A toy company needs a palm-sized flying saucer for children of eight and up who play indoors, without a remote control. It is a small drone in an open cage. The user switches it on and tosses it. It then hovers by itself and moves away from any hand held near it. It must stop when it is turned over or when a rotor is blocked, and it must never start on the charging lead.

Retail chains choose the range anew each year, so bought parts should be common trade sizes that another supplier can match between seasons. It sells on its look, a saucer in shiny metallic red.

The maker has an assembly hall, a tool room and a paint line. Its regular suppliers cover castings, springs, textiles, mouldings, pressed and turned metal, electronics, batteries, motors, print and packaging.

| Need | Target or limit |
|---|---|
| Volume | 300,000 a year |
| Size | within 125 mm across and 65 mm high |
| Flying mass | 30 g |
| Supply | 3.7 V nominal, 10 W in hover |
| Hover on one charge | 0.08 h |
| Lift at the low-charge warning | at least 1.2 times the flying weight |
| Notices a hand | at 20 cm, below and all round |
| Fingers | none can reach a turning blade |
| Press on the top, knock down on the rim, landing on one foot | 10 N each |
| Sideways grip on the rim | 20 N |
| Charging | micro USB type B plug, 5 V; withstands a 35 N push |

The designer's answer:

**Steering without a linkage**

The craft has to hover, tilt away from a hand and survive being dropped. Two layouts fit the 125 mm limit. A coaxial pair could have rotors of about 114 mm, with far more disc area than several small ones, so it would hover on less power. But to tilt, it needs a swashplate or a moving weight, with its own actuators and links, and those take every fall. Four fixed rotors steer by speed alone: unequal thrust gives roll and pitch, and unequal diagonals give yaw. I take the four and accept the higher power.

The propellers are 35 mm across, on shafts 32.1 mm from the centre, which is a square of 45.4 mm. Neighbouring tip circles stay 10.4 mm apart. The tips reach a radius of 49.6 mm and the nearest part of the rim starts at 51.65 mm, so 2.05 mm is left. Rim and bead then bring the cage to 110 mm.

**Lift from one small cell**

The brief asks for 30 g. My sum comes to about 36 g with leads and lacquer, so I size the drives for that. Each rotor must carry 9.0 g, or 10.6 g if the cage costs 15% of the thrust. I estimate 32,000 rpm and 0.4 mN m for it.

Gearing would allow slower, larger propellers, but it adds four gear pairs in a cage open to fluff. I drive directly with 6 x 15 mm coreless motors wound for 19,000 rpm a volt and 0.73 ohm. That winding gives 60 / (2π x 19,000) = 0.50 mN m an ampere, so hover takes 0.8 A, or about 0.9 A with idle losses. Stalled at 4 A it gives 2 mN m. Two sintered bushes in each motor carry the shaft.

At 74% duty the four motors draw 4 x 0.91 x 0.74 = 2.69 A, and the electronics bring that to 2.76 A. At 3.7 V this is 10.2 W. A 250 mAh pouch lasts 250 / 2,760 h = 5.4 minutes if drained, and about 4.9 with a tenth kept back. On a fresh cell I expect 41,000 rpm, and (41/32)² gives 1.6 times the weight.

Full throttle draws 5.7 A, while the small slide switch is rated for 0.5 A. The switch therefore only turns on a transistor, and the charger's 5 V holds that transistor shut. The cell's protection trips at 8 A, above full throttle and below the 11 A of four stalled motors. A single blocked rotor is found through a 5 milliohm shunt, and the firmware cuts the motors.

**A cage that opens at the rim**

I could split the saucer upright into two shells, but then the rotors and the cell would have to be held while the shells close round them. I split it level at the rim. Cell, board, motors and sensors go into the lower frame from above, and every lattice opening faces the way the mould opens. At 300,000 a year, injection moulding is the clear process, and moulds without slides suit these lattices.

Frame, cage and hub cover are ABS, which takes a metallic red lacquer well. Polypropylene would take knocks better but holds paint poorly. The cage's wall is 0.9 mm and the frame's 1.0 mm, about as thin as I trust such long bars to fill.

The frame carries rim, spokes, hoops, belly and four pods in one moulding. Each pod is motor seat and leg at once, which saves separate feet. Its bore is 6.08 mm, and three crush ribs at 5.92 mm grip the 6 mm can, which stands on a ledge. The bores are masked from the lacquer, as 15 µm a side would tighten the fit by another 0.03 mm. On the diagonals the spokes are twins, about 4.2 mm apart, so that a 2.7 mm screw head fits between them. From below, four screws hold the cage at the diagonals, and four pegs between them locate it.

The hub cover closes the arms from above and caps the motors. Frame floor and cover together make each arm a box. The propellers are black polypropylene, which bends on a hit where a stiffer plastic would chip. They press onto the 0.8 mm shafts.

**Cell, board and eyes in a 37 mm hub**

The pouch is 20 x 25 x 7 mm, about 30 mm across its rounded corners, and lies in the belly under the board. Two walls and four stops locate it, and the walls keep the metal of switch and socket off its foil. Foam pads of 1.2 mm above and below are squeezed to 0.85 mm, so the cell is held without glue to frame or board. Switch and socket hang from opposite edges of the board and look down through the belly. The board is FR4, about 28 mm square, and bulges at two sides to carry them.

A plug pushes up with 35 N close to the board's edge, so three ribs in the cover back it there. The nearest cover screw takes the most: 35/4 x (1 + 13/16.3 + 4.5/16.3) = 18 N. About 3 mm of full thread shears over π x 1.4 x 3 = 13 mm², which is 1.4 MPa.

For sensing I weigh four infrared heads round the rim against two. Two, front and rear, can sweep all round if the craft yaws as it flies, and they save weight and leads. A third emitter looks down. One receiver serves all three, and its lens stands 2.9 mm below the belly so that it also sees sideways. Black rubber sleeves stop light leaking straight from emitter to receiver.

The motor leads rise in a slit beside each can and run along the arm's floor, round the screw boss, to a corner of the board. The rim heads' leads lie in grooves in their spokes. No lead crosses a moving joint, and all are soldered, since plugs would add mass.

**Building and opening it**

The loom is soldered and tested on the bench, with the cell last. Cell and board go into the belly first, then the motors into their pods and the rim heads onto their saddles, tacked with glue. The cover follows with four screws, then the propellers, matched to their motors' direction, then the cage. For service it comes apart in reverse. A worn motor has to be unsoldered.

**Checking against the brief**

- **Volume:** the methods suit it, with moulded, die-cut, sawn and bought parts. Mould cavities and the hours for soldering 14 leads a craft have to be worked out.
- **Size:** met, at 110 mm across against 125, and 55.4 mm high against 65.
- **Mass:** missed, at about 36 g. Motors and cell are 14.4 g of it, and the bars are already thin. I know no cheap way to shed 6 g. Will the buyer take the heavier craft, at slightly over 10 W in hover?
- **Supply and power:** 3.7 V is met. Hover power is narrowly missed, at an estimated 10.2 W, and the rim receivers will add to it. Even without them the craft must come down to 35.5 g, as 10.2 x (35.5/36)^1.5 = 10.0, or get more efficient propellers. To be tested.
- **Hover time:** about 4.9 minutes against 4.8 as drawn. Half a gram more uses that up, as 4.9 x (36/36.5)^1.5 = 4.8, and the two rim receivers weigh that before their leads and seats. With them it is likely to be missed, so other parts must get lighter, or the cell and its bay larger, before release. To be tested with them fitted.
- **Lift at the warning:** I estimate 1.3 times the weight at 3.6 V, to be tested. A heavier coat or a worse loss in the cage would eat into that.
- **Noticing a hand:** below, 20 cm is to be tested. At the sides it is missed: about 15 cm, and only as the craft turns. That is the price of one receiver and two rim heads. Each rim head needs its own receiver facing outward, to be tested at 20 cm. Its seat beside the sleeve has to be worked out, and a way for its three leads, as the groove in the spoke holds only the diode's two. Will the buyer accept the wait for a turn, or the mass of two more heads, which would shorten that wait but not end it?
- **Fingers:** not shown yet. The widest opening drawn is 8.2 mm, just under the 8.6 mm probe for toys for over-threes, and the blades turn 8 mm above it. An extra hoop near the hub splits a 17.4 mm opening into two of that width. Between the outer hoop and the rim the gap would be 11 mm at the side spokes and about 13 mm near the arms, so one more hoop, ending at the saddles of the rim heads, splits it and leaves 7.7 mm at most. With one thin bar in each quarter, the dome's larger windows would be about 9 x 10 mm and could let a slim finger in too. Two bars leave room for about 6.5 mm. Closing these gaps costs about 0.6 g and some airflow. How far the thin bars spread under a pushing finger is to be tested before any toy safety test; if it is 0.4 mm, they must be stiffer or closer.
- **Landing on one foot:** 10 N acts 13.7 mm from the hub, or 137 N mm. The cover's arm alone, with a section modulus of roughly 7 mm³, would see about 20 MPa, half of what ABS yields at. The impact is to be tested.
- **Press, rim knocks and grip:** to be tested. The load passes through thin bars and spokes that I can't judge by hand.
- **Plug:** the type B socket is met and the screw threads hold, at 1.4 MPa where ABS shears at roughly 20. The cover's roof and the solder joints are to be tested at 35 N.
- **Stopping and charging:** an inertial sensor on the board is to notice a turn-over, and the shunt a blocked rotor. Both rest on firmware and are to be tested, as is the lock while charging. So are the start on a toss and the hover by itself; how it keeps its height, with only the downward infrared pair to sense it, has to be worked out.
- **Common parts:** met for motor (615), cell (702025), switch (SS-12D00), diodes (3 mm) and screws (1.4 mm). For the 10 mm upright socket and the 5 mm round receiver, a second supplier has to be found. The chips are particular types, and changing one may mean a new board layout.
- **Look:** met with the red metallic lacquer.

**Open points**

Not yet in the model that follows:

- The rim receivers, which hold up release.
- Mass, hover power, hover time and lift, to be worked out again with these parts added.
- Lighter parts, or else more efficient propellers and a larger cell, for hover power and time.

design.py (build123d, millimetres) builds the pieces and their assembly, and ends with product, the parts list, where each made piece names the folder of its shop programs. Part 1 of 2:

FILE: design.py
"""Caged UFO hand drone: four coreless motors inside a two-piece moulded lattice."""
import functools
import math

from build123d import *


# ---- Heights; every moulding is drawn at its height above the floor ----
BELLY_Z = 6.9
DECK_LOW = 12.9
SEAM_Z = 14.9                    # top of the lower lattice, where the hub cover sits
SKIRT_Z, STEP_Z, RIM_Z = 22.5, 24.4, 26.2   # lower rim: bottom, step, top
BEAD_Z, BEAD_WIDEST_Z = 29.5, 30.3          # upper rim
WALL = 1.0
DRAFT = 1.0

# ---- Rotors ----
MOTOR_R = 32.1                   # on the diagonals: a square of 45.4
DIAGONALS = (45, 135, 225, 315)
MOTOR_D, MOTOR_L, MOTOR_Z = 6.0, 15.0, 5.8  # 615 coreless motor
SHAFT_D, SHAFT_OUT = 0.8, 5.0
PROP_R, PROP_Z = 17.5, 22.4
PROP_HUB_D, PROP_HUB_H = 3.7, 5.0
PROP_BORE, PROP_GRIP = 0.9, 0.7  # the bore clears the shaft, and three flats in it grip it
BLADE_T, BLADE_TIP_T = 0.72, 0.4  # the middle of a blade is as thick as PP needs to fill it
BLADE_EDGE, BLADE_TAPER = 0.22, 1.2   # both edges run out over that width to the land on which the mould's halves meet
BLADE_CAMBER = 0.07              # as a share of the chord
# radius, chord, pitch angle, height of the chord's middle above the hub's foot
BLADE = [(1.0, 2.9, 30, 2.2), (3.0, 4.2, 27, 2.1), (6.0, 6.0, 23, 2.0), (9.0, 6.5, 20, 2.0),
         (12.0, 6.0, 17, 2.3), (15.0, 4.6, 14, 2.8), (16.6, 3.0, 13, 3.1), (PROP_R, 1.4, 12, 3.3)]

# ---- Upper cage ----
CAGE_R, CAGE_T = 55.0, 0.9       # bars as thick as ABS needs to fill them
CROWN_Z, CROWN_FLAT = 55.5, 5.0   # top of the dome's sphere; the angle over which it is flat for the gate
DOME_FOOT, DOME_BLEND = (19.4, 44.7), 0.8
SHOULDER_MID, SHOULDER_END = (35.0, 42.0), (53.8, 31.9)
BEAD_IN, BEAD_OUT = 53.7, 54.7
RIB_W, BAR_W = 3.7, 1.1
WINDOW_CORNER, BAR_ROUND = 0.6, 0.3
# rings of windows: inner radius, outer radius, angles of the thin bars in each quarter
BAYS = [(4.4, 9.5, ()), (11.1, 18.7, (32, 58)), (20.7, 25.6, (45,)), (27.1, 33.9, (45,)),
        (35.5, 42.9, (25, 65)), (44.8, 51.3, (25, 45, 65))]
POST_R, POST_D = 53.1, 2.9
TAB_IN, TAB_T, TAB_W, TAB_FLARE, TAB_CORNER = 53.35, 1.1, 6.0, 1.1, 1.4
PEG_D, PEG_L, PEG_PLAY = 1.2, 1.8, 0.2

# ---- Tapping screws; each has two diameters of full thread in its boss ----
SCREW_D, SCREW_HEAD_D, SCREW_HEAD_H = 1.4, 2.7, 1.16
COVER_SCREW_L, RIM_SCREW_L = 5.0, 6.0
PILOT_D, CLEAR_D, TIP_ROOM = 1.1, 1.6, 0.6

# ---- Lower frame ----
RIM_OUT, SKIRT_OUT, RIM_IN, RIM_TOP_IN = 54.5, 53.9, 52.9, 53.3
HOOPS = [(44.4, 41.4, 13.0), (36.8, 31.5, 13.4)]   # arcs from arm to arm: radius midway, radius at the arms, underside
GUARD_HOOP = (27.6, 24.5, 13.7)                    # halves the windows over the catching hand
RIM_HOOP = (49.9, 50.9, 16.7, 18.1)                # a plain ring that splits the gap under the rim: inner and outer radius, underside, top
HOOP_T = 1.0
SPOKE_ROOT, SPOKE_OUT, SPOKE_IN = 43.0, 54.2, POST_R - POST_D / 2
SPOKE_KNEE_OUT, SPOKE_KNEE_IN = (17.9, 7.5), (18.9, 4.5)   # height of the corner, radius
TWIN_OFFSET, TWIN_W = 2.8, 1.4
SIDE_SPOKE_W, SIDE_BAR_W = 3.0, 2.0
SPOKE_LAP = 0.4                                            # of a side spoke over its bar
HUB_R, BELLY_ROUND = 18.4, 3.0
ARM_ROOT_W, ARM_END_W, ARM_BLEND = 8.8, 6.2, 4.0
ARM_SCREW_R = 23.0
KEY_W, KEY_T, KEY_H = 4.0, 1.4, 1.5                        # clocks the cover; too wide for its other notches
KEY_ANGLE, KEY_PLAY = 180, 0.15
POD_D, POD_ROUND_Z, FOOT_D, FOOT_H = 8.3, 4.9, 4.9, 2.4
TOE_D, TOE_H = 5.1, 0.8                                    # the bead round each sole
POD_BORE, POD_DRAFT = MOTOR_D + 0.08, 0.7
GRIP_D, GRIP_W, GRIP_TOP = MOTOR_D - 0.08, 0.4, 13.4       # three crush ribs hold the can
POD_ROOM_D, FOOT_CORE_D = 3.6, 2.7
POD_WINDOW_W, POD_WINDOW_AT, POD_WINDOW_Z = 3.2, 2.5, (3.2, 4.8)
SLIT_W, SLIT_OUT, SLIT_Z = 1.6, 4.3, 3.5                   # way of the motor's leads
NOSE_R, NOSE_Z, NOSE_END = 3.0, 14.6, 40.8
NOSE_WINDOW_W, NOSE_WINDOW_L, NOSE_WINDOW_Z = 1.8, 2.0, 13.4
SENSOR_SIDES = (90, 270)
SENSOR_Z, SENSOR_FLAT = 18.6, 2.1
PLATE_W, PLATE_Z, PLATE_CORNER = 8.2, 15.1, 1.0
ARCH_CORNER, LIP_T = 1.5, 0.7    # the plate's opening; its flat top is a lip that stops the sleeve
SADDLE_W, SADDLE_BACK, SADDLE_FRONT = 7.3, 49.6, 51.4
SEAT_PLAY, HEEL_H, HEEL_T, HEEL_RAMP = 0.05, 0.6, 0.6, 2.4  # the sleeve drops in front of the heel
TROUGH_W, GROOVE_W, CRADLE_Z = 3.6, 1.8, 16.4

# ---- Hub cover ----
COVER_WALL, ARM_TOP_Z, ARM_ROUND, COVER_DRAFT = 0.9, 19.4, 1.5, 2.0
HUB_DOME = [(14.5, 21.0), (10.6, 21.9)]
HUB_STEPS = [(10.2, 22.5), (6.2, 23.0), (5.8, 23.6)]
LAMP_HOLE_D = 4.0
COLLAR_BORE, COLLAR_HOLE_D = MOTOR_D + 0.25, 4.2
MOTOR_PLAY = 0.2                                           # between can and collar's roof
RIB_BEARING, RIB_PITCH = 1.6, 4.4                          # of the ribs on the board
PIN_D = 2.8                                                # hollow pins that clamp the board
NOTCH_Z = 17.4                                             # way of the sensor leads

# ---- Electrics ----
BOARD_W, BOARD_T, BOARD_CORNER, BOARD_Z = 28.0, 0.8, 1.5, 16.6
BOARD_WING = (15.4, 7.4)         # both sides bulge to carry what hangs beside the cell
BOARD_POST_R, BOARD_POST_D, BOARD_POST_RUN, BOARD_HOLE_D = 17.0, 2.0, 0.7, 1.3
BOARD_PEG_D, BOARD_PEG_L, BOARD_PEG_POINT = 1.1, 1.8, 0.4   # through the board even while the foam is slack, and on into the cover
CELL = (20.0, 25.0, 7.0)         # 702025 pouch
BAY = (20.6, 26.0)               # takes a pouch that is 0.5 over size
BAY_WALL, BAY_DRAFT, BAY_GAP = 1.3, 0.5, 0.2    # the walls end that far under the board
BAY_WALL_L, BAY_WALL_Y = 9.0, 4.0               # one beside the switch, one beside the socket
BAY_STOP_X, BAY_STOP_Z = 7.0, 12.8
LEAD_IN = 0.3
PAD, PAD_CORNER, PAD_Y = (11.0, 6.0, 1.2), 1.0, 7.0   # two under the cell, two on it; drawn unsqueezed
SLEEVE_D, SLEEVE_BORE, SLEEVE_L = 5.0, 2.8, 10.0   # stretched over the whole diode; drawn unstretched
DIODE_D, DIODE_L, DIODE_DEPTH = 3.0, 5.2, 2.0      # T-1 package without a flange; its tip lies that deep in the sleeve
RECEIVER_D, RECEIVER_L, RECEIVER_TIP_Z = 5.0, 8.6, 4.0   # its whole lens stands out under the belly's edge, to see sideways too
LEG_W, LEG_OUT, LEG_HOLE_D = 0.45, 0.5, 0.8
DIODE_LEGS, RECEIVER_LEGS, SWITCH_LEGS, SOCKET_LEGS = (-1.27, 1.27), (-1.8, 0, 1.8), (-2.5, 0, 2.5), (-3.3, -1.1, 1.1, 3.3)
SWITCH_BODY, KNOB_W, KNOB_L, SWITCH_TRAVEL = (3.7, 8.5, 3.5), 1.5, 8.0, 2.0   # SS-12D00 G8
SLIDER = (2.5, 4.5, 1.5)
SOCKET_MOUTH, SOCKET_SHELL, SOCKET_H = (1.85, 6.9), 0.25, 10.0               # micro USB B, upright
SWITCH_AT, SOCKET_AT, EMITTER_AT, RECEIVER_AT = (-13.6, 3.0), (13.0, -4.5), (-14.0, -4.0), (14.2, 3.3)
EYE_PLAY, SOCKET_PLAY, KNOB_PLAY = 0.2, 0.3, 0.4   # each side, in the belly's openings
MOTOR_PAD, SENSOR_PAD, CELL_PAD = (15.8, 2.1), (12.4, 0.8), (12.2, 3.6)      # from the centre, to the side
THIN_LEAD, CELL_LEAD = 0.55, 1.0   # AWG 30 and 26

FLOOR_Z = BELLY_Z + WALL
CELL_Z = (FLOOR_Z + BOARD_Z - CELL[2]) / 2   # the pads above and below are squeezed by 29%
BOARD_TOP = BOARD_Z + BOARD_T
MOTOR_TOP = MOTOR_Z + MOTOR_L
COLLAR_ROOF_Z = MOTOR_TOP + MOTOR_PLAY
ARM_FLOOR_Z = DECK_LOW + WALL
ARM_ROOF_Z = ARM_TOP_Z - COVER_WALL
SLEEVE_FACE = RIM_OUT - LIP_T
SLEEVE_BACK = SLEEVE_FACE - SLEEVE_L
SEAT_Z = SENSOR_Z - SLEEVE_D / 2
DIODE_BASE = SLEEVE_L - DIODE_DEPTH - DIODE_L   # from the sleeve's back
LEG_L = DIODE_BASE + BOARD_T + LEG_OUT
ON_FLOOR = (Align.CENTER, Align.CENTER, Align.MIN)
HANGING = (Align.CENTER, Align.CENTER, Align.MAX)
FROM_X = (Align.MIN, Align.CENTER, Align.MIN)


def lean(height, angle=DRAFT):
    """How far a drafted wall leans over a height."""
    return height * math.tan(math.radians(angle))


def polar(r, angle, side=0.0):
    """x and y of a point r along the spoke at that angle, and to its left."""
    c, s = math.cos(math.radians(angle)), math.sin(math.radians(angle))
    return r * c - side * s, r * s + side * c


def corner(sketch, point):
    """The corner of a sketch that lies nearest a point."""
    return sketch.vertices().sort_by_distance((*point, 0))[0]


def section(points, rounds=(), plane=Plane.XZ):
    """A closed outline in a plane, with (corner, radius) rounds."""
    with BuildSketch(plane) as outline:
        with BuildLine():
            Polyline(*points, close=True)
        make_face()
        for point, radius in rounds:
            fillet(corner(outline, point), radius)
    return outline.sketch


def turned(points, rounds=()):
    """An outline of (radius, height) revolved about z."""
    with BuildPart() as part:
        revolve(section(points, rounds), Axis.Z)
    return part.part


def ring(inner_d, outer_d, low, top):
    return turned([(inner_d / 2, low), (outer_d / 2, low), (outer_d / 2, top), (inner_d / 2, top)])


# ======================================================================== upper cage
def cage_line(depth):
    """Dome and shoulder from the axis to the rim, that far under the outer face."""
    dome_r = (DOME_FOOT[0] ** 2 + (CROWN_Z - DOME_FOOT[1]) ** 2) / (2 * (CROWN_Z - DOME_FOOT[1]))
    dome_c = Vector(0, CROWN_Z - dome_r)
    shoulder_c = Edge.make_three_point_arc(DOME_FOOT, SHOULDER_MID, SHOULDER_END).arc_center
    sunk = lambda point, centre: Vector(point) - (Vector(point) - centre).normalized() * depth
    a, b = dome_r - depth, (Vector(DOME_FOOT) - shoulder_c).length - depth
    span = shoulder_c - dome_c
    along = (a * a - b * b + span.length ** 2) / (2 * span.length)
    way = span.normalized()
    crease = dome_c + way * along + Vector(-way.Y, way.X) * math.sqrt(a * a - along * along)
    dome = (dome_c + Vector(*polar(a, 90 - CROWN_FLAT)), dome_c + Vector(*polar(a, 60)), crease)
    return dome, (crease, sunk(SHOULDER_MID, shoulder_c), sunk(SHOULDER_END, shoulder_c))


def cage_section():
    """The cage's wall, with the rolled bead of its rim."""
    (dome, shoulder), (dome_in, shoulder_in) = cage_line(0), cage_line(CAGE_T)
    widest, foot_out, foot_in = (CAGE_R, BEAD_WIDEST_Z), (BEAD_OUT, BEAD_Z), (BEAD_IN, BEAD_Z)
    with BuildSketch(Plane.XZ) as outline:
        with BuildLine():
            for arc in (dome, shoulder, dome_in, shoulder_in):
                ThreePointArc(*arc)
            Polyline(dome[0], (0, dome[0].Y), (0, dome_in[0].Y), dome_in[0])
            TangentArc(widest, SHOULDER_END, tangent=(0, 1))
            TangentArc(widest, foot_out, tangent=(0, -1))
            Polyline(foot_out, foot_in, (BEAD_IN - lean(BEAD_WIDEST_Z - BEAD_Z, 3), BEAD_WIDEST_Z + CAGE_T / 2), shoulder_in[2])
        make_face()
        fillet(corner(outline, DOME_FOOT), DOME_BLEND)
    return outline.sketch


def cage_underside(depth, out, low):
    """All that lies under the cage at that depth in its wall, to radius out and down to low."""
    dome, shoulder = cage_line(depth)
    with BuildSketch(Plane.XZ) as outline:
        with BuildLine():
            ThreePointArc(*dome)
            ThreePointArc(*shoulder)
            Polyline(shoulder[2], (BEAD_OUT, BEAD_WIDEST_Z), (out, BEAD_WIDEST_Z), (out, low), (0, low), (0, dome[0].Y), dome[0])
        make_face()
    return outline.sketch


def cage_windows():
    """Plan of the windows: rings, less the wide ribs and the staggered thin bars."""
    with BuildSketch() as quarter:
        for inner, outer, bars in reversed(BAYS):
            Circle(outer)
            for angle in bars:
                Rectangle(2 * outer + 0.2, BAR_W, rotation=angle, mode=Mode.SUBTRACT)
            Circle(inner, mode=Mode.SUBTRACT)
        with Locations((RIB_W / 2, RIB_W / 2)):
            Rectangle(CAGE_R, CAGE_R, align=Align.MIN, mode=Mode.INTERSECT)
        fillet(quarter.vertices(), WINDOW_CORNER)
    with BuildSketch(Plane.XY.offset(BEAD_Z)) as plan:
        with PolarLocations(0, 4):
            add(quarter.sketch)
    return plan.sketch


def rim_tab():
    """The tongue that hangs from the bead in front of each post."""
    half, top = TAB_W / 2, BEAD_Z
    with BuildSketch(Plane.YZ.offset(TAB_IN)) as outline:
        with BuildLine():
            side = Line((half - 0.3, RIM_Z), (half, top - TAB_FLARE))
            TangentArc(side @ 1, (half + TAB_FLARE, top), tangent=side % 1)
            mirror(about=Plane.YZ)
            Line((-half - TAB_FLARE, top), (half + TAB_FLARE, top))
            Line((0.3 - half, RIM_Z), side @ 0)
        make_face()
        fillet(outline.vertices().group_by(Axis.Y)[0], TAB_CORNER)
    with BuildPart() as tab:
        extrude(outline.sketch, TAB_T, dir=(1, 0, 0))
        slim = lean(top - RIM_Z)
        extrude(section([(TAB_IN, top), (TAB_IN + slim, RIM_Z), (TAB_IN + TAB_T - slim, RIM_Z), (TAB_IN + TAB_T, top)]),
                TAB_W, both=True, mode=Mode.INTERSECT)
    return tab.part


@functools.cache
def make_upper_cage():
    with BuildPart() as cage:
        # eight posts and the roots of their tabs, which run up into the wall
        with Locations((0, 0, RIM_Z)), PolarLocations(POST_R, 8):
            Cone(POST_D / 2, POST_D / 2 + lean(8), 8, align=ON_FLOOR)
        with BuildSketch(Plane.XY.offset(BEAD_Z)):
            with PolarLocations(TAB_IN, 8):
                Rectangle(TAB_T, TAB_W + 2 * TAB_FLARE, align=(Align.MIN, Align.CENTER))
        extrude(amount=SHOULDER_END[1] - BEAD_Z, taper=-DRAFT)
        revolve(cage_underside(CAGE_T / 2, CAGE_R, 0), Axis.Z, mode=Mode.INTERSECT)
        revolve(cage_section(), Axis.Z)
        with PolarLocations(0, 8):
            add(rim_tab())
        # pegs under the wide ribs, pilot holes between them
        with Locations((0, 0, RIM_Z)), PolarLocations(POST_R, 4):
            Cone(PEG_D / 2 - lean(PEG_L), PEG_D / 2, PEG_L, align=HANGING)
        chamfer(cage.edges().group_by(Axis.Z)[0], 0.15)
        with Locations((0, 0, RIM_Z)), PolarLocations(POST_R, 4, DIAGONALS[0]):
            Cylinder(PILOT_D / 2, STEP_Z + RIM_SCREW_L + TIP_ROOM - RIM_Z, align=ON_FLOOR, mode=Mode.SUBTRACT)
        # windows, rounded toward the outside
        extrude(cage_windows(), CROWN_Z, dir=(0, 0, 1), mode=Mode.SUBTRACT)
        outside = [f for f in cage.faces() if len(f.inner_wires()) > 4 and f.normal_at().Z > 0]
        fillet([e for f in outside for window in f.inner_wires() for e in window.edges()], BAR_ROUND)
    return cage.part


# ======================================================================== lower frame
def star_plan(z, inset=0.0):
    """Plan of the hub and its four arms, which end in the pods."""
    root, end = HUB_R - 2, MOTOR_R
    with BuildSketch(Plane.XY.offset(z)) as plan:
        Circle(HUB_R - inset)
        with PolarLocations(0, 4, DIAGONALS[0]):
            Polygon((root, inset - ARM_ROOT_W / 2), (end, inset - ARM_END_W / 2), (end, ARM_END_W / 2 - inset),
                    (root, ARM_ROOT_W / 2 - inset), align=None)
        fillet([v for v in plan.vertices() if math.hypot(v.X, v.Y) < HUB_R + 1 and min(abs(v.X), abs(v.Y)) > 1], ARM_BLEND + inset)
    return plan.sketch


def belly_section(inset=0.0):
    low, top = BELLY_Z + inset, DECK_LOW + inset
    edge = (HUB_R - inset - lean(top - low, 1.5), low)
    return section([(0, low), edge, (HUB_R - inset, top), (0, top)], [(edge, BELLY_ROUND - inset)])


def nose(inset=0.0):
    """The barrel beyond a pod, along x; its upper half belongs to the cover."""
    start, end, r = MOTOR_R, NOSE_END - inset, NOSE_R - inset
    with BuildPart() as barrel:
        revolve(section([(start, NOSE_Z), (end, NOSE_Z), (end, NOSE_Z + r), (start, NOSE_Z + r)],
                        [((end, NOSE_Z + r), 0.4)]), Axis((0, 0, NOSE_Z), (1, 0, 0)))
    return barrel.part


def pod():
    """A motor's pod with its rounded end and foot, about the z axis."""
    low_r = POD_D / 2 - lean(SEAM_Z - POD_ROUND_Z, 0.6)
    with BuildPart() as leg:
        with BuildSketch(Plane.XZ) as outline:
            with BuildLine():
                Polyline((low_r, POD_ROUND_Z), (POD_D / 2, SEAM_Z), (0, SEAM_Z), (0, 0),
                         (TOE_D / 2, 0), (TOE_D / 2, TOE_H / 2), (FOOT_D / 2 - lean(FOOT_H - TOE_H), TOE_H), (FOOT_D / 2, FOOT_H))
                TangentArc((low_r, POD_ROUND_Z), (FOOT_D / 2, FOOT_H), tangent=(-0.05, -1))
            make_face()
            fillet(corner(outline, (TOE_D / 2, 0)), 0.25)
        revolve(axis=Axis.Z)
    return leg.part


def crush_rib():
    """On the +x side of a motor seat: its crest is parallel to the can, its flanks are drafted, its top is a lead-in."""
    foot, tip = GRIP_W / 2, GRIP_W / 2 - lean(GRIP_TOP - MOTOR_Z, 0.8)
    with BuildPart() as rib:
        extrude(section([(-foot, MOTOR_Z), (foot, MOTOR_Z), (tip, GRIP_TOP), (-tip, GRIP_TOP)], plane=Plane.YZ.offset(GRIP_D / 2)), WALL / 2, dir=(1, 0, 0))
        chamfer(rib.edges().group_by(Axis.Z)[-1].sort_by(Axis.X)[0], 0.3)
    return rib.part


def pod_room():
    """Motor seat with lead-in, crush ribs and ledge, the room under it, and the slit for the leads, which faces -x."""
    bore, room, core, sill = POD_BORE / 2, POD_ROOM_D / 2, FOOT_CORE_D / 2, POD_WINDOW_Z[0]
    with BuildPart() as hollow:
        revolve(section([(0, WALL), (core - 0.1, WALL), (core, sill - 0.2), (room - 0.1, sill + 0.8), (room, MOTOR_Z), (bore, MOTOR_Z),
                         (bore + lean(SEAM_Z - 0.5 - MOTOR_Z, POD_DRAFT), SEAM_Z - 0.5), (bore + 0.3, SEAM_Z), (0, SEAM_Z)]), Axis.Z)
        with PolarLocations(0, 3):
            add(crush_rib(), mode=Mode.SUBTRACT)
        add(pod_passages())
    return hollow.part


def window_plane():
    """The leaning plane in which a pod's window opens, facing +x."""
    return Plane((POD_WINDOW_AT, 0, POD_WINDOW_Z[0]), z_dir=(1, 0, -lean(1, 1.5)))


def pod_passages():
    """Pockets behind the two windows, and the slit."""
    with BuildPart() as passages:
        low, half = POD_WINDOW_Z[0], POD_WINDOW_W / 2
        pocket = section([(0.1 - half, low), (half - 0.1, low), (half, MOTOR_Z), (-half, MOTOR_Z)], plane=Plane.YZ)
        pocket = extrude(pocket, POD_D, dir=(1, 0, 0), mode=Mode.PRIVATE).split(window_plane(), Keep.BOTTOM)
        with PolarLocations(0, 2, -45, 180):
            add(pocket)
        slit = [(-SLIT_W / 2, SLIT_Z), (SLIT_W / 2, SLIT_Z), (SLIT_W / 2 + 0.15, SEAM_Z), (-SLIT_W / 2 - 0.15, SEAM_Z)]
        extrude(section(slit, plane=Plane.YZ), SLIT_OUT, dir=(-1, 0, 0))
    return passages.part


def corner_windows():
    """The two windows low in a pod and the one under its nose, for the arm along x."""
    with BuildPart() as window:
        with Locations((0, 0, FOOT_H - 0.4)):
            Box(POD_D / 2 + 0.5, POD_WINDOW_W, POD_WINDOW_Z[1] - FOOT_H + 0.4, align=FROM_X)
        split(bisect_by=window_plane(), keep=Keep.TOP)
    with BuildPart() as windows:
        with Locations((MOTOR_R, 0, 0)), PolarLocations(0, 2, -45, 180):
            add(window.part)
        with Locations((NOSE_END - NOSE_WINDOW_L, 0, NOSE_Z - NOSE_R - 1)):
            Box(NOSE_WINDOW_L + HOOP_T, NOSE_WINDOW_W, NOSE_WINDOW_Z - NOSE_Z + NOSE_R + 1, align=FROM_X)
    return windows.part


def hoop(mid, end, low):
    """Four arcs that bulge from arm to arm, rounded underneath."""
    with BuildPart() as arcs:
        with BuildSketch(Plane.XY.offset(low)):
            for inset, mode in ((0, Mode.ADD), (HOOP_T, Mode.SUBTRACT)):
                with BuildLine():
                    for angle in DIAGONALS:
                        ThreePointArc(polar(end - inset, angle), polar(mid - inset, angle + 45), polar(end - inset, angle + 90))
                make_face(mode=mode)
        extrude(amount=SEAM_Z - low)
        fillet(arcs.edges().group_by(Axis.Z)[0], BAR_ROUND)
    return arcs.part


def drafted_bar(width, side=0.0):
    """End view of a spoke: widest at the lower rim's edge, drafted up and down from there."""
    half = [(width / 2 - lean(SKIRT_Z - DECK_LOW, 0.7), DECK_LOW), (width / 2, SKIRT_Z), (width / 2 - lean(RIM_Z - SKIRT_Z, 0.7), RIM_Z)]
    return section([(side + y, z) for y, z in half] + [(side - y, z) for y, z in reversed(half)], plane=Plane.YZ)


def curved_spoke(start, width, side=0.0):
    """A spoke along x that sweeps up from the deck to the rim."""
    knee_out, knee_in = (SPOKE_OUT - 0.15, SPOKE_KNEE_OUT[0]), (SPOKE_IN - 0.15, SPOKE_KNEE_IN[0])
    outline = [(start, DECK_LOW), (SPOKE_ROOT, DECK_LOW), knee_out, (SPOKE_OUT, RIM_Z), (SPOKE_IN, RIM_Z), (SPOKE_IN, STEP_Z),
               knee_in, (SPOKE_ROOT - 0.3, SEAM_Z), (start, SEAM_Z)]
    with BuildPart() as spoke:
        extrude(section(outline, [(knee_out, SPOKE_KNEE_OUT[1]), (knee_in, SPOKE_KNEE_IN[1])]), PLATE_W, both=True)
        extrude(drafted_bar(width, side), CAGE_R, dir=(1, 0, 0), mode=Mode.INTERSECT)
    return spoke.part


def plate_outline(width=PLATE_W, top=STEP_Z):
    """Front view of a rim sensor's plate, or of the saddle behind it."""
    half, low = width / 2, width / 2 - lean(top - PLATE_Z)
    return section([(-low, PLATE_Z), (low, PLATE_Z), (half, top), (-half, top)],
                   [((-low, PLATE_Z), PLATE_CORNER), ((low, PLATE_Z), PLATE_CORNER)], Plane.YZ)


def sensor_spoke():
    """Along x: trough for the leads, heel, cradle and saddle for the sleeve, the plate under the rim and the post behind it."""
    outer = lambda z: RIM_OUT - lean(RIM_Z - z)
    root, heel, heel_z = HUB_R - WALL / 2, SLEEVE_BACK - SEAT_PLAY, SEAT_Z + HEEL_H
    with BuildPart() as spoke:
        revolve(section([(RIM_IN - lean(STEP_Z - PLATE_Z), PLATE_Z), (outer(PLATE_Z), PLATE_Z), (outer(STEP_Z), STEP_Z), (RIM_IN, STEP_Z)]), Axis.Z)
        extrude(plate_outline(), CAGE_R, dir=(1, 0, 0), mode=Mode.INTERSECT)
        extrude(section([(root, DECK_LOW), (SPOKE_ROOT, DECK_LOW), (SADDLE_BACK, PLATE_Z), (SADDLE_BACK, CRADLE_Z), (heel, CRADLE_Z),
                         (heel, heel_z), (heel - HEEL_T, heel_z), (heel - HEEL_T - HEEL_RAMP, SEAM_Z), (root, SEAM_Z)]), TROUGH_W / 2, both=True)
        extrude(plate_outline(SADDLE_W, SENSOR_Z).moved(Pos(SADDLE_BACK, 0, 0)), POST_R - SADDLE_BACK, dir=(1, 0, 0))
        with BuildSketch(Plane.XY.offset(SENSOR_Z + 1)):
            with Locations((SPOKE_IN - 0.1, 0)):
                Rectangle(2, SIDE_SPOKE_W + 0.2, align=(Align.MIN, Align.CENTER))
        extrude(amount=RIM_Z - SENSOR_Z - 1, taper=DRAFT)
    return spoke.part


def sensor_seat():
    """Along x: the sleeve's bed in cradle and saddle, open to the top, with a lead-in."""
    r = SLEEVE_D / 2
    with BuildPart() as seat:
        with BuildSketch(Plane.YZ.offset(SLEEVE_BACK - SEAT_PLAY)):
            with Locations((0, SENSOR_Z)):
                Circle(r)
                Polygon((LEAD_IN - r, -3 * LEAD_IN), (r - LEAD_IN, -3 * LEAD_IN), (r + LEAD_IN, 0), (-r - LEAD_IN, 0), align=None)
        extrude(amount=SADDLE_FRONT - SLEEVE_BACK + SEAT_PLAY)
    return seat.part


def sensor_arch():
    """Along x: the opening in the plate, open to the bottom. It is lower in front, where its top is the lip."""
    half, low = SLEEVE_D / 2 + SEAT_PLAY, DECK_LOW
    with BuildPart() as arch:
        for start, end, top in ((SADDLE_FRONT, SLEEVE_FACE, SENSOR_Z + half), (SLEEVE_FACE, CAGE_R, SENSOR_Z + SENSOR_FLAT)):
            foot = half + lean(SENSOR_Z - low)
            head = half - lean(top - SENSOR_Z)
            extrude(section([(-foot, low), (foot, low), (head, top), (-head, top)], [((head, top), ARCH_CORNER), ((-head, top), ARCH_CORNER)],
                            Plane.YZ.offset(start)), end - start, dir=(1, 0, 0))
    return arch.part


def sensor_groove():
    """Along x: the groove in which a rim sensor's leads lie."""
    with BuildPart() as groove:
        with Locations((HUB_R + WALL, 0, ARM_FLOOR_Z)):
            Box(SLEEVE_BACK - HEEL_T - HEEL_RAMP - HUB_R - 2 * WALL, GROOVE_W, SEAM_Z - ARM_FLOOR_Z, align=FROM_X)
    return groove.part


def belly_openings():
    with BuildSketch(Plane.XY.offset(BELLY_Z - 1)) as plan:
        with Locations(EMITTER_AT):
            Circle(SLEEVE_D / 2 + EYE_PLAY)
        with Locations(RECEIVER_AT):
            Circle(RECEIVER_D / 2 + EYE_PLAY)
        with Locations(SWITCH_AT):
            RectangleRounded(KNOB_W + 2 * KNOB_PLAY, KNOB_W + SWITCH_TRAVEL + 2 * KNOB_PLAY, 0.3)
        with Locations(SOCKET_AT):
            RectangleRounded(*(v + 2 * (SOCKET_SHELL + SOCKET_PLAY) for v in SOCKET_MOUTH), 0.5)
    return plan.sketch


def frame_room(inset):
    """The hollow of belly, arms and noses, that far inside their outer faces."""
    with BuildPart() as room:
        extrude(star_plan(DECK_LOW + inset, inset), SEAM_Z - DECK_LOW - inset)
        revolve(belly_section(inset), Axis.Z)
        with PolarLocations(0, 4, DIAGONALS[0]):
            add(nose(inset))
    return room.part


def cover_key(play=0.0):
    """Along x: a rib up the belly's wall that ends in a tongue; with play, the tongue's notch in the cover's skirt."""
    foot = BELLY_Z + WALL / 2
    with BuildPart() as key:
        with BuildSketch(Plane.XY.offset(foot)):
            with Locations((HUB_R, 0)):
                Rectangle(2 * (KEY_T + play), KEY_W + 2 * play)
        extrude(amount=SEAM_Z + KEY_H + play - foot, taper=BAY_DRAFT)
        chamfer(key.edges().group_by(Axis.Z)[-1].filter_by(Axis.X), LEAD_IN)
    return key.part


def belly_fittings():
    """The cell's bay, four posts with pointed pegs for the board, and the cover's key.
    Two walls and four stops locate the pouch, and the walls keep the metal of switch and socket from it."""
    foot, (side, end) = BELLY_Z + WALL / 2, (v / 2 for v in BAY)
    peg = BOARD_PEG_D / 2
    with BuildPart() as inside:
        revolve(belly_section(WALL / 2), Axis.Z)
        with Locations((0, 0, DECK_LOW + WALL / 2)):
            Cylinder(HUB_R, BOARD_Z - DECK_LOW, align=ON_FLOOR)
    with BuildPart() as wall:
        with BuildSketch(Plane.XY.offset(foot)):
            with Locations((side, -BAY_WALL_Y)):
                Rectangle(BAY_WALL, BAY_WALL_L, align=(Align.MIN, Align.CENTER))
        extrude(amount=BOARD_Z - BAY_GAP - foot, taper=BAY_DRAFT)
        chamfer(wall.edges().group_by(Axis.Z)[-1].sort_by(Axis.X)[0], LEAD_IN)
    with BuildPart() as stop:
        with BuildSketch(Plane.XY.offset(foot)):
            with Locations((0, end)):
                Rectangle(BAY_WALL, HUB_R - end, align=(Align.CENTER, Align.MIN))
        extrude(amount=BAY_STOP_Z - foot, taper=BAY_DRAFT)
        chamfer(stop.edges().group_by(Axis.Z)[-1].sort_by(Axis.Y)[0], 3 * LEAD_IN)
    with BuildPart() as fittings:
        with BuildSketch(Plane.XY.offset(foot)):
            with PolarLocations(BOARD_POST_R - BOARD_POST_RUN / 2, 4, DIAGONALS[0]):
                SlotCenterToCenter(BOARD_POST_RUN, BOARD_POST_D + 2 * lean(BOARD_Z - foot, BAY_DRAFT))
        extrude(amount=BOARD_Z - foot, taper=BAY_DRAFT)
        with PolarLocations(0, 2):
            add(wall.part)
            with GridLocations(2 * BAY_STOP_X, 0, 2, 1):
                add(stop.part)
        add(cover_key(), rotation=(0, 0, KEY_ANGLE))
        add(inside.part, mode=Mode.INTERSECT)
        with Locations((0, 0, BOARD_Z)), PolarLocations(BOARD_POST_R, 4, DIAGONALS[0]):
            add(turned([(0, 0), (peg, 0), (peg - 0.02, BOARD_PEG_L - BOARD_PEG_POINT), (peg - LEAD_IN, BOARD_PEG_L), (0, BOARD_PEG_L)]))
    return fittings.part


def cover_boss():
    """Rises from an arm's floor to the cover's roof, so that the motor's leads are laid round it in plain view."""
    r, pilot, floor = POST_D / 2, PILOT_D / 2, ARM_TOP_Z - COVER_SCREW_L - TIP_ROOM
    foot = ARM_FLOOR_Z - WALL / 2
    return turned([(0, foot), (r + lean(ARM_ROOF_Z - foot), foot), (r, ARM_ROOF_Z), (pilot + 0.2, ARM_ROOF_Z), (pilot + 0.03, ARM_ROOF_Z - 0.2),
                   (pilot - 0.03, floor), (0, floor)])


@functools.cache
def make_lower_frame():
    with BuildPart() as room:
        add(frame_room(WALL))
        with PolarLocations(MOTOR_R, 4, DIAGONALS[0]):
            Cylinder(POD_D / 2 - 0.05, RIM_Z, align=ON_FLOOR, mode=Mode.SUBTRACT)
    with BuildPart() as tray:
        extrude(star_plan(DECK_LOW), SEAM_Z - DECK_LOW)
        draft([f for f in tray.faces() if abs(f.normal_at().Z) < 0.1], Plane.XY.offset(DECK_LOW), -DRAFT)
    with BuildPart() as frame:
        # hub tray, belly, pods and the noses' lower halves
        with PolarLocations(0, 4, DIAGONALS[0]):
            add(nose())
        split(bisect_by=Plane.XY.offset(SEAM_Z), keep=Keep.BOTTOM)
        add(tray.part)
        revolve(belly_section(), Axis.Z)
        with PolarLocations(MOTOR_R, 4, DIAGONALS[0]):
            add(pod())
        # stepped rim and four hoops; the sleeves' seats cut the outermost at the saddles
        slim = lean(STEP_Z - SKIRT_Z)
        revolve(section([(RIM_IN - slim, SKIRT_Z), (SKIRT_OUT - slim, SKIRT_Z), (SKIRT_OUT, STEP_Z),
                         (RIM_OUT - lean(RIM_Z - STEP_Z), STEP_Z), (RIM_OUT, RIM_Z), (RIM_TOP_IN, RIM_Z), (RIM_IN, STEP_Z)]), Axis.Z)
        for row in (*HOOPS, GUARD_HOOP):
            add(hoop(*row))
        inner, outer, low, top = RIM_HOOP
        revolve(section([(inner, low), (outer, low), (outer, top), (inner, top)],
                        [((inner, low), BAR_ROUND), ((outer, low), BAR_ROUND)]), Axis.Z)
        # twin spokes, bridged at the rim for a screw whose head lies between them
        with PolarLocations(0, 4, DIAGONALS[0]):
            with Locations((SPOKE_IN, 0, SKIRT_Z - 1)):
                Box(4, 2 * TWIN_OFFSET, STEP_Z - SKIRT_Z + 1, align=FROM_X, mode=Mode.SUBTRACT)
            for side in (-TWIN_OFFSET, TWIN_OFFSET):
                add(curved_spoke(NOSE_END - 1.5, TWIN_W, side))
            with Locations((SPOKE_IN, 0, STEP_Z)):
                Box(2, 2 * TWIN_OFFSET, RIM_Z - STEP_Z, align=FROM_X)
        # plain spokes at the sides, sensor spokes in front and behind
        with PolarLocations(0, 2):
            add(curved_spoke(SPOKE_ROOT - SPOKE_LAP, SIDE_SPOKE_W))
            with Locations((HUB_R - WALL / 2, 0, DECK_LOW + 0.2)):
                Box(SPOKE_ROOT - HUB_R + WALL / 2, SIDE_BAR_W, SEAM_Z - DECK_LOW - 0.2, align=FROM_X)
        with PolarLocations(0, 2, SENSOR_SIDES[0]):
            add(sensor_spoke())
            for cut in (sensor_seat(), sensor_arch(), sensor_groove()):
                add(cut, mode=Mode.SUBTRACT)
        # hollows and windows
        add(room.part, mode=Mode.SUBTRACT)
        with PolarLocations(MOTOR_R, 4, DIAGONALS[0]):
            add(pod_room(), mode=Mode.SUBTRACT)
        with PolarLocations(0, 4, DIAGONALS[0]):
            add(corner_windows(), mode=Mode.SUBTRACT)
        extrude(belly_openings(), BELLY_ROUND + 1, mode=Mode.SUBTRACT)
        # what locates cell, board and cover
        add(belly_fittings())
        with PolarLocations(ARM_SCREW_R, 4, DIAGONALS[0]):
            add(cover_boss())
        # holes for the cage's screws and pegs
        with Locations((0, 0, RIM_Z)):
            with PolarLocations(POST_R, 4, DIAGONALS[0]):
                Cylinder(CLEAR_D / 2, RIM_Z - STEP_Z, align=HANGING, mode=Mode.SUBTRACT)
            with PolarLocations(POST_R, 4):
                Cylinder((PEG_D + PEG_PLAY) / 2, PEG_L + 0.3, align=HANGING, mode=Mode.SUBTRACT)
    return frame.part


# ======================================================================== hub cover
def cover_body(inset):
    """Hub, arms and noses of the cover as one solid, that far inside their outer faces."""
    top = ARM_TOP_Z - inset
    sunk = lambda points: [(r - inset * (r < HUB_DOME[0][0]), z - inset * 1.05) for r, z in points]
    edge = (HUB_R - ARM_ROUND - 0.3 - inset / 2, top)
    with BuildPart() as body:
        extrude(star_plan(SEAM_Z, inset), top - SEAM_Z)
        draft([f for f in body.faces() if abs(f.normal_at().Z) < 0.1], Plane.XY.offset(SEAM_Z), COVER_DRAFT)
        fillet(body.edges().group_by(Axis.Z)[-1], ARM_ROUND - inset)
        with BuildSketch(Plane.XZ):
            with BuildLine():
                ThreePointArc(edge, *sunk(HUB_DOME))
                steps = sunk(HUB_STEPS)
                Polyline(sunk(HUB_DOME)[-1], *steps, (0, steps[-1][1]), (0, top), edge)
            make_face()
        revolve(axis=Axis.Z)
        with PolarLocations(0, 4, DIAGONALS[0]):
            add(nose(inset * WALL / COVER_WALL))   # as thick as their lower halves
        split(bisect_by=Plane.XY.offset(SEAM_Z), keep=Keep.TOP)
    return body.part


def cover_notches():
    """Ways for the rim sensors' leads through the cover's skirt, and the notch for the frame's key."""
    with BuildPart() as notches:
        with Locations((0, 0, SEAM_Z)), PolarLocations(HUB_R - 2, 2, SENSOR_SIDES[0]):
            Box(2.5, GROOVE_W + 0.6, NOTCH_Z - SEAM_Z, align=FROM_X)
        add(cover_key(KEY_PLAY), rotation=(0, 0, KEY_ANGLE))
    return notches.part


def socket_ribs():
    """Back the board's edge at the middle and both ends of the socket, against the push of the plug."""
    with BuildPart() as ribs:
        with BuildSketch(Plane.XY.offset(BOARD_TOP)):
            with Locations((BOARD_WING[0] - RIB_BEARING, SOCKET_AT[1])), GridLocations(0, RIB_PITCH, 1, 3):
                Rectangle(HUB_R - BOARD_WING[0] + RIB_BEARING, COVER_WALL, align=(Align.MIN, Align.CENTER))
        extrude(amount=HUB_DOME[-1][1] - BOARD_TOP, taper=-DRAFT)
        add(cover_body(COVER_WALL / 2), mode=Mode.INTERSECT)
    return ribs.part


@functools.cache
def make_hub_cover():
    collar_top, bore = COLLAR_ROOF_Z + COVER_WALL, COLLAR_BORE / 2
    top_out = (POD_D / 2 - lean(collar_top - SEAM_Z, 0.6), collar_top)
    with BuildPart() as collar:
        # caps the can, so that thrust can't lift it out of the pod
        revolve(section([(bore + 0.05, SEAM_Z + 2 * LEAD_IN), (bore + LEAD_IN, SEAM_Z), (POD_D / 2, SEAM_Z), top_out, (COLLAR_HOLE_D / 2, collar_top),
                         (COLLAR_HOLE_D / 2, COLLAR_ROOF_Z), (bore - 0.02, COLLAR_ROOF_Z)], [(top_out, 0.7)]), Axis.Z)
        with Locations((-SLIT_OUT, 0, SEAM_Z)):
            Box(SLIT_OUT, SLIT_W + 0.3, 2.5, align=FROM_X, mode=Mode.SUBTRACT)
    with BuildPart() as cover:
        add(cover_body(0))
        add(cover_body(COVER_WALL), mode=Mode.SUBTRACT)
        with PolarLocations(MOTOR_R, 4, DIAGONALS[0]):
            Cylinder(bore + COVER_WALL / 2, RIM_Z, align=ON_FLOOR, mode=Mode.SUBTRACT)
            add(collar.part)
        add(cover_notches(), mode=Mode.SUBTRACT)
        Cylinder(LAMP_HOLE_D / 2, RIM_Z, align=ON_FLOOR, mode=Mode.SUBTRACT)
        # holes for the screws, which go down into the frame's bosses
        with Locations((0, 0, ARM_ROOF_Z)), PolarLocations(ARM_SCREW_R, 4, DIAGONALS[0]):
            Cylinder(CLEAR_D / 2, COVER_WALL, align=ON_FLOOR, mode=Mode.SUBTRACT)
        # four pins slip over the frame's pegs and clamp the board on its posts; three ribs back the socket
        add(socket_ribs())
        with Locations((0, 0, BOARD_TOP)), PolarLocations(BOARD_POST_R, 4, DIAGONALS[0]):
            Cone(PIN_D / 2, PIN_D / 2 + 0.03, ARM_TOP_Z - 0.3 - BOARD_TOP, align=ON_FLOOR)
            Cone(BOARD_HOLE_D / 2 + 0.02, BOARD_HOLE_D / 2, BOARD_PEG_L - BOARD_T + 0.15, align=ON_FLOOR, mode=Mode.SUBTRACT)
    return cover.part


# ======================================================================== propellers
def camber_line(chord, angle, height):
    """Trailing edge, middle and leading edge of a blade's section, as (y, z)."""
    y, z = polar(chord / 2, angle)
    return (-y, height - z), (0, height + BLADE_CAMBER * chord), (y, height + z)


def blade_section(r, chord, angle, height):
    """A cambered plate whose two faces curve in to a thin edge at each end."""
    camber = Edge.make_three_point_arc(*camber_line(chord, angle, height))
    taper, half = min(BLADE_TAPER / chord, 1 / 3), (BLADE_T if r < PROP_R else BLADE_TIP_T) / 2
    land = Vector(0, BLADE_EDGE / 2)
    with BuildSketch(Plane.YZ.offset(r)) as outline:
        with BuildLine():
            for side in (1, -1):
                back = ThreePointArc(*(camber @ u + (camber % u).rotate(Axis.Z, 90) * side * half for u in (taper, 0.5, 1 - taper)))
                TangentArc(back @ 0, camber @ 0 + land * side, tangent=-(back % 0))
                TangentArc(back @ 1, camber @ 1 + land * side, tangent=back % 1)
            for end in (0, 1):
                Line(camber @ end - land, camber @ end + land)
        make_face()
    return outline.sketch


@functools.cache
def make_propeller_ccw():
    r, top = PROP_HUB_D / 2, (PROP_HUB_D / 2 - 0.1, PROP_HUB_H)
    with BuildPart() as blade:
        loft([blade_section(*row) for row in BLADE])
    with BuildPart() as propeller:
        revolve(section([(0, 0), (r - 0.04, 0), (r, BLADE[0][3]), top, (0, PROP_HUB_H)], [(top, 1.1)]), Axis.Z)
        with PolarLocations(0, 2):
            add(blade.part)
        # blind bore with three flats, and its lead-in
        with BuildSketch():
            Circle(PROP_BORE / 2)
            RegularPolygon(PROP_GRIP / 2, 3, major_radius=False, mode=Mode.INTERSECT)
        extrude(amount=MOTOR_TOP + SHAFT_OUT - PROP_Z, mode=Mode.SUBTRACT)
        Cone(PROP_BORE / 2 + 0.15, PROP_GRIP / 2 - 0.1, 0.5, align=ON_FLOOR, mode=Mode.SUBTRACT)
    return propeller.part


@functools.cache
def make_propeller_cw():
    with BuildPart() as propeller:
        add(make_propeller_ccw())
        mirror(about=Plane.XZ, mode=Mode.REPLACE)
    return propeller.part


# ======================================================================== board, pad and sleeves
THROUGH_PARTS = [(SWITCH_AT, SWITCH_LEGS), (SOCKET_AT, SOCKET_LEGS), (EMITTER_AT, DIODE_LEGS), (RECEIVER_AT, RECEIVER_LEGS)]


def board_outline(inset=0.0):
    """Corners of the board, anticlockwise: a chamfered square whose two sides bulge."""
    half, cut = BOARD_W / 2 - inset, BOARD_W / 2 - BOARD_CORNER - inset / 2
    quarter = [(BOARD_WING[0] - inset, BOARD_WING[1]), (half, cut), (cut, half)]
    upper = quarter + [(-x, y) for x, y in reversed(quarter)]
    return upper + [(-x, -y) for x, y in upper]


def make_control_board():
    with BuildPart() as board:
        with BuildSketch():
            Polygon(*board_outline(), align=None)
            with PolarLocations(BOARD_POST_R, 4, DIAGONALS[0]):
                Circle(BOARD_HOLE_D / 2, mode=Mode.SUBTRACT)
            with Locations(*[(x, y + leg) for (x, y), legs in THROUGH_PARTS for leg in legs]):
                Circle(LEG_HOLE_D / 2, mode=Mode.SUBTRACT)
        extrude(amount=BOARD_T)
    return board.part


def make_cell_pad():
    with BuildPart() as pad:
        with BuildSketch():
            RectangleRounded(*PAD[:2], PAD_CORNER)
        extrude(amount=PAD[2])
    return pad.part


def make_sensor_sleeve():
    with BuildPart() as sleeve:
        with BuildSketch():
            Circle(SLEEVE_D / 2)
            Circle(SLEEVE_BORE / 2, mode=Mode.SUBTRACT)
        extrude(amount=SLEEVE_L)
    return sleeve.part


# ======================================================================== bought parts
# Inside of the 615 motor, from its lower end
CAN_T, CAP_H, STEM_D, MAGNET_D, MAGNET_Z, BUSH_D, BUSH_L = 0.35, 1.8, 2.0, 3.8, (4.0, 13.0), 1.6, 1.4
CUP_D, CUP_T, CUP_Z, COMMUTATOR_D = 5.0, 0.45, (2.6, 13.2), 1.2


def make_motor_can():
    """Drawn steel can with the stem that carries the magnet and both bushes."""
    r, inner, stem, roof = MOTOR_D / 2, MOTOR_D / 2 - CAN_T, STEM_D / 2, MOTOR_L - 1
    return turned([(inner, 0), (r, 0), (r, MOTOR_L), (BUSH_D / 2, MOTOR_L), (BUSH_D / 2, MAGNET_Z[0]), (stem, MAGNET_Z[0]), (stem, roof), (inner, roof)],
                  [((r, MOTOR_L), 0.2)])


def make_motor_magnet():
    return ring(STEM_D, MAGNET_D, *MAGNET_Z)


def make_motor_bush():
    return ring(SHAFT_D + 0.04, BUSH_D, 0, BUSH_L)


def make_motor_cap():
    """Plastic end cap with the brushes' pocket."""
    r = MOTOR_D / 2 - CAN_T
    return turned([(0, 0), (r, 0), (r, CAP_H), (r - 1, CAP_H), (r - 1, CAP_H / 2), (0, CAP_H / 2)])


def make_motor_rotor():
    """Shaft, commutator and copper cup winding."""
    s, c, cup, (low, top), end = SHAFT_D / 2, COMMUTATOR_D / 2, CUP_D / 2, CUP_Z, MOTOR_L + SHAFT_OUT
    foot, thrust = CAP_H / 2 + 0.05, MAGNET_Z[0] - 0.05
    return turned([(0, foot), (c, foot), (c, low), (cup, low), (cup, top), (cup - CUP_T, top), (cup - CUP_T, low + 0.7),
                   (c, low + 0.7), (c, thrust), (s, thrust), (s, end - 0.1), (s - 0.1, end), (0, end)])


def make_cell():
    with BuildPart() as cell:
        with BuildSketch():
            RectangleRounded(*CELL[:2], 2)
        extrude(amount=CELL[2])
        fillet(cell.edges().filter_by(Plane.XY), 1)
    return cell.part


def legs(spots, length):
    """Legs in a row along y, from z = 0 down."""
    with BuildPart() as row:
        with Locations(*[(0, y) for y in spots]):
            Box(LEG_W, LEG_W, length, align=HANGING)
    return row.part


def make_infrared_diode():
    r = DIODE_D / 2
    with BuildPart() as diode:
        revolve(section([(0, 0), (r, 0), (r, DIODE_L), (0, DIODE_L)], [((r, DIODE_L), r - 0.1)]), Axis.Z)
        add(legs(DIODE_LEGS, LEG_L))
    return diode.part


def make_infrared_receiver():
    r = RECEIVER_D / 2
    with BuildPart() as receiver:
        revolve(section([(0, 0), (r, 0), (r, RECEIVER_L), (0, RECEIVER_L)], [((r, RECEIVER_L), r - 0.1)]), Axis.Z)
        add(legs(RECEIVER_LEGS, BOARD_TOP + LEG_OUT - RECEIVER_TIP_Z - RECEIVER_L))
    return receiver.part


def make_switch_body():
    with BuildPart() as body:
        Box(*SWITCH_BODY, align=ON_FLOOR)
        with Locations((0, 0, SWITCH_BODY[2] - SLIDER[2] - 0.4)):
            Box(SLIDER[0] + 0.1, SLIDER[1] + SWITCH_TRAVEL, SLIDER[2] + 0.1, align=ON_FLOOR, mode=Mode.SUBTRACT)
            Box(KNOB_W + 0.1, KNOB_W + SWITCH_TRAVEL + 0.1, SWITCH_BODY[2], align=ON_FLOOR, mode=Mode.SUBTRACT)
        add(legs(SWITCH_LEGS, BOARD_T + LEG_OUT))
    return body.part


def make_switch_knob():
    with BuildPart() as knob:
        with Locations((0, 0, SWITCH_BODY[2] - SLIDER[2] - 0.35)):
            Box(*SLIDER, align=ON_FLOOR)
            Box(KNOB_W, KNOB_W, SLIDER[2] + 0.35 + KNOB_L, align=ON_FLOOR)
    return knob.part


def socket_outline(grow, z):
    """The keyed mouth of a micro USB B socket."""
    x, y, key = SOCKET_MOUTH[0] / 2 + grow, SOCKET_MOUTH[1] / 2 + grow, 0.75
    return section([(-x, -y), (x - key, -y), (x, key - y), (x, y - key), (x - key, y), (-x, y)],
                   [((-x, -y), 0.3 + grow), ((-x, y), 0.3 + grow)], Plane.XY.offset(z))


def make_charge_socket():
    depth = 4.5
    with BuildPart() as socket:
        extrude(socket_outline(SOCKET_SHELL, 0), SOCKET_H, dir=(0, 0, 1))
        extrude(socket_outline(0, SOCKET_H - depth), depth, dir=(0, 0, 1), mode=Mode.SUBTRACT)
        with Locations((-0.35, 0, SOCKET_H - depth)):
            Box(0.6, 5.0, depth - 1, align=ON_FLOOR)
        add(legs(SOCKET_LEGS, BOARD_T + LEG_OUT))
    return socket.part


def tapping_screw(length):
    r, head = SCREW_D / 2, SCREW_HEAD_D / 2
    with BuildPart() as screw:
        revolve(section([(0, -length), (0.15, -length), (r, 0.8 * SCREW_D - length), (r, 0), (head, 0), (head, SCREW_HEAD_H), (0, SCREW_HEAD_H)],
                        [((head, SCREW_HEAD_H), 0.5)]), Axis.Z)
        with Locations((0, 0, SCREW_HEAD_H)), PolarLocations(0, 2, 0, 180):
            Box(1.5, 0.35, 0.6, align=HANGING, mode=Mode.SUBTRACT)
    return screw.part


def make_cover_screw():
    return tapping_screw(COVER_SCREW_L)


def make_rim_screw():
    return tapping_screw(RIM_SCREW_L)


# ======================================================================== leads
def lead(points, d, colour, angle=0):
    """A lead through (along, to the side, height, direction) on the spoke at that angle."""
    return {"d": d, "finish": f"{colour} plastic",
            "through": [["frame", [*polar(u, angle, v), z], [*polar(way[0], angle, way[1]), way[2]]] for u, v, z, way in points]}


INWARD, OUTWARD, UP, DOWN = (-1, 0, 0), (1, 0, 0), (0, 0, 1), (0, 0, -1)

def motor_lead(angle, side, colour):
    """From the end cap round into the slit, up the pod, along the arm's floor beside the screw boss and up onto the board's corner."""
    slit, bend, near, far = MOTOR_R - MOTOR_D / 2 - 0.5, 2.0, side * 0.35, side * MOTOR_PAD[1]
    low, high = ARM_FLOOR_Z + 0.4, BOARD_TOP + THIN_LEAD / 2
    return lead([(slit + 2 * bend, side * 0.7, MOTOR_Z, DOWN), (slit + bend, side * 0.45, MOTOR_Z - bend + 0.1, INWARD), (slit, near, MOTOR_Z, UP),
                 (slit, near, SEAM_Z - 2.0, UP), (slit - bend, side * 0.6, SEAM_Z - 0.1, (-1, side * 0.3, 0)), (ARM_SCREW_R, far, low, INWARD),
                 (HUB_R, far, high + 0.1, INWARD), (MOTOR_PAD[0], far, high, INWARD)], THIN_LEAD, colour, angle)


def sensor_lead(angle, side, colour):
    """From the diode's leg down into the trough, then up through the cover's notch onto the board."""
    low, near = ARM_FLOOR_Z + 0.35, side * 0.4
    return lead([(SLEEVE_BACK + DIODE_BASE - LEG_L, side * DIODE_LEGS[1], SENSOR_Z, INWARD), (HOOPS[1][0] - 2, near, low, INWARD),
                 (HUB_R + 4.5, near, low, INWARD), (HUB_R - WALL / 2, side * 0.6, BOARD_Z - 0.2, (-1, 0, 0.8)),
                 (BOARD_W / 2 + 0.3, side * SENSOR_PAD[1], BOARD_TOP + 0.35, INWARD), (SENSOR_PAD[0], side * SENSOR_PAD[1], BOARD_TOP + THIN_LEAD / 2, INWARD)], THIN_LEAD, colour, angle)


def cell_lead(side, colour):
    """From the cell's protection board round the board's rear edge."""
    bend, start, top, v = 3 * CELL_LEAD, BOARD_W / 2 - 0.7, BOARD_TOP + CELL_LEAD / 2 + 0.1, side * CELL_PAD[1]
    return lead([(CELL[1] / 2, v, top - 2 * bend, OUTWARD), (start, v, top - 2 * bend, OUTWARD), (start + bend, v, top - bend, UP),
                 (start, v, top, INWARD), (CELL_PAD[0], v, top - 0.1, INWARD)], CELL_LEAD, colour, 90)


# name, diagonal, hand, the blades' angle as they stand
ROTORS = [("rear right", 45, "CCW", -35), ("rear left", 135, "CW", 25), ("front left", 225, "CCW", -31), ("front right", 315, "CW", 15)]
LEAD_COLOURS = {"CW": ("red", "blue"), "CCW": ("white", "black")}

if __name__ == "__main__":
    at_pod = lambda angle, z: Pos(*polar(MOTOR_R, angle), z)
    motors = [at_pod(angle, MOTOR_Z) for angle in DIAGONALS]
    of_hand = lambda hand: [row for row in ROTORS if row[2] == hand]
    hanging = lambda at, z: Pos(*at, z) * Rot(0, 180, 0)
    heads = [*(Rot(0, 0, angle) * Pos(SLEEVE_BACK, 0, SENSOR_Z) * Rot(0, 90, 0) for angle in SENSOR_SIDES), hanging(EMITTER_AT, BOARD_Z)]
    pads = [Pos(0, y, z) for z in (FLOOR_Z, CELL_Z + CELL[2]) for y in (-PAD_Y, PAD_Y)]
    can, magnet, bush, cap, rotor = make_motor_can(), make_motor_magnet(), make_motor_bush(), make_motor_cap(), make_motor_rotor()
    pad, sleeve, diode = make_cell_pad(), make_sensor_sleeve(), make_infrared_diode()
    cover_screw, rim_screw = make_cover_screw(), make_rim_screw()

    assembly = Compound(children=[
        Pos() * make_lower_frame(),  # Lower frame-1
        Pos() * make_upper_cage(),  # Upper cage-1
        Pos() * make_hub_cover(),  # Hub cover-1
        *[place * can for place in motors],  # Motor can
        *[place * magnet for place in motors],  # Motor magnet
        *[place * Pos(0, 0, z) * bush for z in (MAGNET_Z[0], MOTOR_L - BUSH_L) for place in motors],  # Motor bush
        *[place * rotor for place in motors],  # Motor rotor
        *[at_pod(angle, MOTOR_Z) * cap for _, angle, _, _ in of_hand("CCW")],  # Motor cap CCW
        *[at_pod(angle, MOTOR_Z) * cap for _, angle, _, _ in of_hand("CW")],  # Motor cap CW
        *[at_pod(angle, PROP_Z) * Rot(0, 0, turn) * make_propeller_ccw() for _, angle, _, turn in of_hand("CCW")],  # Propeller CCW
        *[at_pod(angle, PROP_Z) * Rot(0, 0, turn) * make_propeller_cw() for _, angle, _, turn in of_hand("CW")],  # Propeller CW
        *[place * pad for place in pads],  # Cell pad
        Pos(0, 0, CELL_Z) * make_cell(),  # Cell-1
        Pos(0, 0, BOARD_Z) * make_control_board(),  # Control board-1
        hanging(SWITCH_AT, BOARD_Z) * make_switch_body(),  # Power switch-1
        Pos(0, -SWITCH_TRAVEL / 2, 0) * hanging(SWITCH_AT, BOARD_Z) * make_switch_knob(),  # Switch knob-1
        hanging(SOCKET_AT, BOARD_Z) * make_charge_socket(),  # Charge socket-1
        hanging(RECEIVER_AT, RECEIVER_TIP_Z + RECEIVER_L) * make_infrared_receiver(),  # Infrared receiver-1
        *[place * Pos(0, 0, DIODE_BASE) * diode for place in heads],  # Infrared diode
        *[place * sleeve for place in heads],  # Sensor sleeve
        *[Pos(*polar(ARM_SCREW_R, angle), ARM_TOP_Z) * cover_screw for angle in DIAGONALS],  # Cover screw
        *[hanging(polar(POST_R, angle), STEP_Z) * rim_screw for angle in DIAGONALS],  # Rim screw
    ])

    RED = "#b41e28 metallic paint"
    MOTOR = "coreless motor 615, 3.7 V 1.4 A, 0.73 ohm, 19000 rpm a volt, shaft 0.8"   # the fast winding for quadcopters
    SWITCH = "slide switch SS-12D00 G8, 0.5 A"
    turning = {name: f"Propeller {hand}-{k // 2 + 1}" for k, (name, _, hand, _) in enumerate(ROTORS)}
    motor_parts = [[f"Motor can-{k + 1}", f"Motor magnet-{k + 1}", f"Motor bush-{k + 1}", f"Motor bush-{k + 5}", f"Motor rotor-{k + 1}",
                    f"Motor cap {hand}-{k // 2 + 1}"] for k, (_, _, hand, _) in enumerate(ROTORS)]
    spin = lambda turns: {f"{name} rotor": 360 * turns for name, *_ in ROTORS}

    product = {
        "name": "Caged UFO hand drone",
        "yearly": 300000,
        "balances": True,   # it flies
        "pieces": {
            "Lower frame": {"folder": "lower_frame", "material": "ABS", "finish": RED},
            "Upper cage": {"folder": "upper_cage", "material": "ABS", "finish": RED},
            "Hub cover": {"folder": "hub_cover", "material": "ABS", "finish": RED},
            "Propeller CCW": {"folder": "propeller_ccw", "material": "PP", "finish": "black plastic"},
            "Propeller CW": {"folder": "propeller_cw", "material": "PP", "finish": "black plastic"},
            "Control board": {"folder": "control_board", "material": "FR4", "finish": "green plastic"},
            "Cell pad": {"folder": "cell_pad", "material": "foam", "finish": "black foam"},
            "Sensor sleeve": {"folder": "sensor_sleeve", "material": "rubber EPDM", "finish": "black rubber"},
            "Motor can": {"bought": MOTOR, "material": "steel", "finish": "nickel", "grams": 0.7},
            "Motor magnet": {"bought": MOTOR, "material": "steel", "finish": "blackened steel", "grams": 0.5},
            "Motor bush": {"bought": MOTOR, "material": "sintered bronze", "finish": "bronze", "grams": 0.02},
            "Motor rotor": {"bought": MOTOR, "material": "copper", "finish": "copper", "grams": 0.5},   # its shaft is steel
            "Motor cap CCW": {"bought": MOTOR, "material": "PA6", "finish": "black plastic", "grams": 0.06},
            "Motor cap CW": {"bought": MOTOR, "material": "PA6", "finish": "black plastic", "grams": 0.06},
            "Cell": {"bought": "lithium polymer cell 702025, 3.7 V 250 mAh 25C, with protection board that trips at 8 A", "finish": "aluminium", "grams": 7.2},
            "Power switch": {"bought": SWITCH, "finish": "nickel", "grams": 0.25},
            "Switch knob": {"bought": SWITCH, "finish": "black plastic", "grams": 0.04},
            "Charge socket": {"bought": "micro USB B charging socket, two pins and two shell legs, upright, 10 high, 5 V 1 A", "finish": "nickel", "grams": 0.35},
            "Infrared receiver": {"bought": "infrared receiver 38 kHz, 5 mm round, 2.7 to 5.5 V", "finish": "black plastic", "grams": 0.25},
            "Infrared diode": {"bought": "infrared diode 940 nm, 3 mm without flange, 1.3 V 50 mA", "finish": "#15161c plastic", "grams": 0.1},
            "Cover screw": {"bought": f"TAPPING {SCREW_D}x{COVER_SCREW_L:g}"},
            "Rim screw": {"bought": f"TAPPING {SCREW_D}x{RIM_SCREW_L:g}"},
        },
